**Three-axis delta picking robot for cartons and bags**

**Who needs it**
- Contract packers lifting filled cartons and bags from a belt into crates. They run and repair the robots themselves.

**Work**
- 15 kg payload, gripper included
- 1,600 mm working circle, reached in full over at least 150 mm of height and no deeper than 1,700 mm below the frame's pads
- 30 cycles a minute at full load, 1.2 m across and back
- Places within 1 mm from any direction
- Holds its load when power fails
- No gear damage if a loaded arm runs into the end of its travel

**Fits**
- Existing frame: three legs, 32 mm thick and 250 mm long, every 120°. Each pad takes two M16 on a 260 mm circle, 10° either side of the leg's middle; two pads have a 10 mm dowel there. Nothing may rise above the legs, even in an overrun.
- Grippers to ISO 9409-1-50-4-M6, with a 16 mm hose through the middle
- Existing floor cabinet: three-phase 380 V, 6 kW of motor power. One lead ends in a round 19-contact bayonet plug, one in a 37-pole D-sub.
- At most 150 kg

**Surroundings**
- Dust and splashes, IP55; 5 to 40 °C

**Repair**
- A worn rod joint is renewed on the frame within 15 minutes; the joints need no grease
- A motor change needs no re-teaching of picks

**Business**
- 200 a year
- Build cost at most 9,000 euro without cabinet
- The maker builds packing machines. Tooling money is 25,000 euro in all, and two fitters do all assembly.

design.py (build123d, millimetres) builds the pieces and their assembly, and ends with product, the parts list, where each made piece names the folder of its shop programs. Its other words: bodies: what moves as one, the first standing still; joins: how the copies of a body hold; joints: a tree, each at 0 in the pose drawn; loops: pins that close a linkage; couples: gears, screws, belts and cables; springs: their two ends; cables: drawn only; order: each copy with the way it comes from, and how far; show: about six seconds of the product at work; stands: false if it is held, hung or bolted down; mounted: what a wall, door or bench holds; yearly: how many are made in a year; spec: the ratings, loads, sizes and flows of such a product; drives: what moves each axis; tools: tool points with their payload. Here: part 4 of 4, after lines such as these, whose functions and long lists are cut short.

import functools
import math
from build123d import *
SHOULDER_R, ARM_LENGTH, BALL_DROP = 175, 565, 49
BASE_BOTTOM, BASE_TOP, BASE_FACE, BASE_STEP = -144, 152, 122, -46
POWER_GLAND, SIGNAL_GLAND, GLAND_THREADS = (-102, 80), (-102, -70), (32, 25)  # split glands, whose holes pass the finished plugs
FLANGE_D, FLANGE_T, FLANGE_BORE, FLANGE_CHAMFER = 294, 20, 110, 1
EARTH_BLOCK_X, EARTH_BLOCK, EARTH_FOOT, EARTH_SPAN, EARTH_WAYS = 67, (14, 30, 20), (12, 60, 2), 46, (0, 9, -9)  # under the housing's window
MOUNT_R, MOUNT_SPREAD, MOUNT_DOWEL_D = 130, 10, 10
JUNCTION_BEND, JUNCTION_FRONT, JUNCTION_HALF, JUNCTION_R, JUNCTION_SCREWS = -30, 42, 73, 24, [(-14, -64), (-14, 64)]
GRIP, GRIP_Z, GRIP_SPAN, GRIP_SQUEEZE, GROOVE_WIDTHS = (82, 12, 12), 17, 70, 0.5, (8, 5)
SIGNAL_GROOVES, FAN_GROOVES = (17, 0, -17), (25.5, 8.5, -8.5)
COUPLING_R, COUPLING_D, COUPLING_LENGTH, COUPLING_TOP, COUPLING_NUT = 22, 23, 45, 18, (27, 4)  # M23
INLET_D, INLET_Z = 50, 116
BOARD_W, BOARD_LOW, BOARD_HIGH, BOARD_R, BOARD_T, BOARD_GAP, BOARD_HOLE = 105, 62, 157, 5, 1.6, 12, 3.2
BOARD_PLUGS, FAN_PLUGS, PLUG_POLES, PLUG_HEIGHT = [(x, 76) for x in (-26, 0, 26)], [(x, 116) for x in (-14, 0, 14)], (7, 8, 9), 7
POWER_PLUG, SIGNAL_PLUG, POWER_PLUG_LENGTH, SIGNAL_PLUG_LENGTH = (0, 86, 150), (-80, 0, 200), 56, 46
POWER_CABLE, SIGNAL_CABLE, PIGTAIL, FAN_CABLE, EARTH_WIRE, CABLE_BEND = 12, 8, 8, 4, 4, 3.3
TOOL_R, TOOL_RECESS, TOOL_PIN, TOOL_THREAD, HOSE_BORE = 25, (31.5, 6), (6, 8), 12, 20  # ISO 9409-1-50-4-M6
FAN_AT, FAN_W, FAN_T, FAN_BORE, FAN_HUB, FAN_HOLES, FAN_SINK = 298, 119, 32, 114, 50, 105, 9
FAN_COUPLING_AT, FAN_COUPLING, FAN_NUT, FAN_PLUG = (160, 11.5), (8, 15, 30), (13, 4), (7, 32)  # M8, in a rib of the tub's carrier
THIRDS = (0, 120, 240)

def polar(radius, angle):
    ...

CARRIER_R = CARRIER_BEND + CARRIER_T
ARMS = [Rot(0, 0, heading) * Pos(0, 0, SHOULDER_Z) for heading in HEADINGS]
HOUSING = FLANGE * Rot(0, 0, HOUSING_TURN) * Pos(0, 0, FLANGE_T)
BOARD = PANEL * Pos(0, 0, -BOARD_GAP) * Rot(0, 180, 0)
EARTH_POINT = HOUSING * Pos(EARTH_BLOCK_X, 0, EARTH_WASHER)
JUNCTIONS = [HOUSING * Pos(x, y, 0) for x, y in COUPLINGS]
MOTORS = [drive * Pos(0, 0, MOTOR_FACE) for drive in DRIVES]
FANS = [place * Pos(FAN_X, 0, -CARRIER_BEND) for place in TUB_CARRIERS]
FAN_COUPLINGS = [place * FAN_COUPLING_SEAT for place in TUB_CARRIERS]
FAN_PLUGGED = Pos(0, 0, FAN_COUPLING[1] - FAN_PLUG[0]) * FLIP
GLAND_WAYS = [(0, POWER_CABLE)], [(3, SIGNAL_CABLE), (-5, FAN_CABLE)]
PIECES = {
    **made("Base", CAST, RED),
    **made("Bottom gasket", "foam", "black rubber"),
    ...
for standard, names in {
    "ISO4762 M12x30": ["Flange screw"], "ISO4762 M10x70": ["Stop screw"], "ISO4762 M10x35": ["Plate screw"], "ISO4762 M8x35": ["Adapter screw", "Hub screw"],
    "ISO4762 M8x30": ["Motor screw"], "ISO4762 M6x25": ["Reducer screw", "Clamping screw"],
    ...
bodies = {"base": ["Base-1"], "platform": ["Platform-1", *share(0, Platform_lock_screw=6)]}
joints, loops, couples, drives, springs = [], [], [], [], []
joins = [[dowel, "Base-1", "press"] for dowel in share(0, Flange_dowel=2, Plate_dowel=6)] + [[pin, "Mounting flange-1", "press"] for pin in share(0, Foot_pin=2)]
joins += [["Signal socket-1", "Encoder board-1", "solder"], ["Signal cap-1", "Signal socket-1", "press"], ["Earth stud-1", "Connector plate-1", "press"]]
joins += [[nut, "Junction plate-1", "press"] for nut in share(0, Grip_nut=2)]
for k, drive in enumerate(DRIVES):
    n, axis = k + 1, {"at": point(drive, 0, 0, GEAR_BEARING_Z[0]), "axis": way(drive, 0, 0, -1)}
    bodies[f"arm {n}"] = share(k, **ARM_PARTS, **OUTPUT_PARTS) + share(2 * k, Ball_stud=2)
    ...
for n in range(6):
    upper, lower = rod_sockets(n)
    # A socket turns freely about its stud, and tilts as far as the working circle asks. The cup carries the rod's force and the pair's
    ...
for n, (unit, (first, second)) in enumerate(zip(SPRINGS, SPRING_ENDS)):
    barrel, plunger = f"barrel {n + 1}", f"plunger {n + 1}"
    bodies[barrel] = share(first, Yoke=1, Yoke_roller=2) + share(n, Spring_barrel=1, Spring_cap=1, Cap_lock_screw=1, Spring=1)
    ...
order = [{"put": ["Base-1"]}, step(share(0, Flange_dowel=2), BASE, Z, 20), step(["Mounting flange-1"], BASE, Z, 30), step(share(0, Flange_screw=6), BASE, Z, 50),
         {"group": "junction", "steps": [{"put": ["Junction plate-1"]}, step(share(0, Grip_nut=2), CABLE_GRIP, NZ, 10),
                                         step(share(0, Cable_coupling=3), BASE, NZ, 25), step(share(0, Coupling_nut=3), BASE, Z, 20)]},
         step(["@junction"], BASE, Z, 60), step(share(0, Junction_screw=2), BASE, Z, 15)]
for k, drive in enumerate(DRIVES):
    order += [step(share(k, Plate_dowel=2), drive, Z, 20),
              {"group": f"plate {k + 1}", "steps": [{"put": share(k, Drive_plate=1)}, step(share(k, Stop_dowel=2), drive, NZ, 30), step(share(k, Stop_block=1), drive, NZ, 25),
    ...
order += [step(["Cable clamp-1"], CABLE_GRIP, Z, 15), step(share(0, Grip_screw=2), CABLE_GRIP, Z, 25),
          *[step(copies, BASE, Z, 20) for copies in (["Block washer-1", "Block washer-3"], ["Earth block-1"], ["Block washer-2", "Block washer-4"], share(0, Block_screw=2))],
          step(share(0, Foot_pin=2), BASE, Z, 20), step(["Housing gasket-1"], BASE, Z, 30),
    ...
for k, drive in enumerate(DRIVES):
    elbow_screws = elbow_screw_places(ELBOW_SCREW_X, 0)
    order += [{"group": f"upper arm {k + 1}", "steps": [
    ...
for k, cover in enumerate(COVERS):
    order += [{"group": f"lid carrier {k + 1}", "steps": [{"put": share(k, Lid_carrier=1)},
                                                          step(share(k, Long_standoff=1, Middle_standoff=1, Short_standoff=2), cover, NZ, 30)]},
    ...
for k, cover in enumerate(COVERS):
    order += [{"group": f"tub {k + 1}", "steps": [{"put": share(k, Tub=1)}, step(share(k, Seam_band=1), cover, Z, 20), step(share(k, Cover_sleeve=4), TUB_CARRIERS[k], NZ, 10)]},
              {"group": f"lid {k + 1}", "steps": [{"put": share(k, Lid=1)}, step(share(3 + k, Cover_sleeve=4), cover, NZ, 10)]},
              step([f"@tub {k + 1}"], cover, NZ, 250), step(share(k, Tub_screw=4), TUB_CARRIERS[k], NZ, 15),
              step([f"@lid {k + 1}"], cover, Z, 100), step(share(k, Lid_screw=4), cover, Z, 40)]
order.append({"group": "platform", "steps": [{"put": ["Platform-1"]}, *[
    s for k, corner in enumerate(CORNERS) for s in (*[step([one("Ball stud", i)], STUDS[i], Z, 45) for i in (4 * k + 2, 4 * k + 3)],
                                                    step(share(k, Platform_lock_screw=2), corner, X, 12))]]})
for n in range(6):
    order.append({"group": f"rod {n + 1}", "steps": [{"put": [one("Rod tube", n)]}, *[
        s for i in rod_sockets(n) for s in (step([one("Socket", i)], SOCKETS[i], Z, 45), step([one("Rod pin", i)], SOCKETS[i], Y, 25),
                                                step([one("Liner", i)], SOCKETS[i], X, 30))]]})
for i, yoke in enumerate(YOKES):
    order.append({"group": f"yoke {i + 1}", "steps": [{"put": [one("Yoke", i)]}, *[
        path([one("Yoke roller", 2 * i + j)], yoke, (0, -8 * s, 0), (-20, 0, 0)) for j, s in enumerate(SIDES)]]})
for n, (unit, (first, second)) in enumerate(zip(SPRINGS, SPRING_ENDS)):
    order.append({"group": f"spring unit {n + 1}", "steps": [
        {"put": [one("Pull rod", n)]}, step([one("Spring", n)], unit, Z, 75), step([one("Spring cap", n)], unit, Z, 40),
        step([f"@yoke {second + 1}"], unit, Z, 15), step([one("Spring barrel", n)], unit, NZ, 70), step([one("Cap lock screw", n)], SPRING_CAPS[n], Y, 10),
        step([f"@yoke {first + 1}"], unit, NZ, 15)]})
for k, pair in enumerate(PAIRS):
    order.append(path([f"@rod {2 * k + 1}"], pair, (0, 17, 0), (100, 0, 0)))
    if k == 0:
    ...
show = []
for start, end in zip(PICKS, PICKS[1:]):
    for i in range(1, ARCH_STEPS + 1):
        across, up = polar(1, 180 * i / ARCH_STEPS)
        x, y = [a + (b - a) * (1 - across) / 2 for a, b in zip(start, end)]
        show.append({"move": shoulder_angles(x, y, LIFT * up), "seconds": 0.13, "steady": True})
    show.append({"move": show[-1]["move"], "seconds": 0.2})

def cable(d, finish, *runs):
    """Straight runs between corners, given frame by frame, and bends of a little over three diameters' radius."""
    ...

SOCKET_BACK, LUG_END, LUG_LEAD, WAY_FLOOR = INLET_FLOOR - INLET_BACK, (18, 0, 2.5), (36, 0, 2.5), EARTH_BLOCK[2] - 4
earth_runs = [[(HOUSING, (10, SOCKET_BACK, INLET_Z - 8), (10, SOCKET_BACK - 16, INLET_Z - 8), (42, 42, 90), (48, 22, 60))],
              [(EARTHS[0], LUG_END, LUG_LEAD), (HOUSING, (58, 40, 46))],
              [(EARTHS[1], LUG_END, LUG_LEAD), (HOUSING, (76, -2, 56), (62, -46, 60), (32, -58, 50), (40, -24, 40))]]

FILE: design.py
cables = [cable(EARTH_WIRE, "#9db82a rubber", *runs, (EARTH_POINT, (0, y, high), (0, y, WAY_FLOOR))) for runs, y, high in zip(earth_runs, EARTH_WAYS, (54, 40, 38))]


def service_loop(d, plug, front, top, groove, low):
    """From a plug of the board up over the motor leads, down the housing's back and through the clamp into the base; 170 longer than the straight way or more."""
    (_, y, z), back, held = (HOUSING.inverse() * BOARD * Pos(*plug)).position, -75, JUNCTION_BEND - CARRIER_R - (d - GRIP_SQUEEZE) / 2
    return ((BOARD, (*plug, BOARD_T + PLUG_HEIGHT)),
            (HOUSING, (front, y, z), (front, y, top), (back, groove, top), (back, groove, 85), (held, groove, 50), (held, groove, low - BASE_TOP - FLANGE_T)))


for k, arm in enumerate(ARMS):
    (power_t, power_z), (gland_t, gland_z), (pin_x, pin_z) = POWER_GLAND, SIGNAL_GLAND, polar(7, 150 - THIRDS[k])
    signal_z, fan_z = [gland_z + y for y, _ in GLAND_WAYS[1]]
    signal_low, fan_low = (-105, -85) if k == 2 else (signal_z, fan_z)  # the third arm's cables pass under the others
    cables.append(cable(PIGTAIL, "#e8741a rubber", (HOUSING, (pin_x, SOCKET_BACK, INLET_Z + pin_z)),
                        (JUNCTIONS[k], (0, 0, INLET_Z + pin_z), (0, 0, COUPLING_TOP - 10 + POWER_PLUG_LENGTH - 6))))
    cables.append(cable(POWER_CABLE, "#e8741a rubber", (JUNCTIONS[k], (0, 0, 6 - COUPLING_LENGTH), (0, 0, power_z - BASE_TOP - FLANGE_T)),
                        (arm, (5, power_t, power_z), (SHOULDER_R, power_t, power_z)),
                        (MOTORS[k], (*POWER_PLUG[:2], 0), (*POWER_PLUG[:2], POWER_PLUG[2] - POWER_PLUG_LENGTH + 6))))
    cables.append(cable(SIGNAL_CABLE, "#2f8f4e rubber", *service_loop(SIGNAL_CABLE, BOARD_PLUGS[k], 52, 148, SIGNAL_GROOVES[k], signal_low),
                        (arm, (0, gland_t, signal_z), (126, gland_t, signal_z), (92, -185, signal_z)),
                        (MOTORS[k], (*SIGNAL_PLUG[:2], 110), (*SIGNAL_PLUG[:2], SIGNAL_PLUG[2] - SIGNAL_PLUG_LENGTH + 6))))
    cables.append(cable(FAN_CABLE, "black rubber", *service_loop(FAN_CABLE, FAN_PLUGS[k], 70, 156, FAN_GROOVES[k], fan_low),
                        (arm, (22, gland_t, fan_z), (105, gland_t, fan_z), (95, -170, -100)),
                        (FAN_COUPLINGS[k], (-30, -4, -46), (0, 0, -46), (0, 0, 6 - FAN_COUPLING[2]))))
    cables.append(cable(FAN_CABLE, "black rubber", (FAN_COUPLINGS[k] * FAN_PLUGGED, (0, 0, 6 - FAN_PLUG[1]), (0, 0, -105)),
                        (FANS[k], (-FAN_W / 2 - 20, 45, FAN_T - 6), (-FAN_W / 2, 45, FAN_T - 6))))

product = {
    "name": "Three-axis delta picking robot",
    "yearly": 200,
    "pieces": PIECES,
    "bodies": bodies,
    "joins": joins,
    "joints": joints,
    "loops": loops,
    "couples": couples,
    "springs": springs,
    "drives": drives,
    "tools": [{"on": "Platform-1", "at": [0, 0, 0], "payload_kg": 15}],
    "cables": cables,
    "order": order,
    "show": show,
    "stands": False,
    "mounted": ["Mounting flange-1"],
    "spec": {"grams": 133000, "volts": 380, "watts": 6000, "ip": 55, "mates": [["Platform-1", f"PCD {2 * TOOL_R}"], ["Mounting flange-1", f"PCD {2 * MOUNT_R}"]]},
}
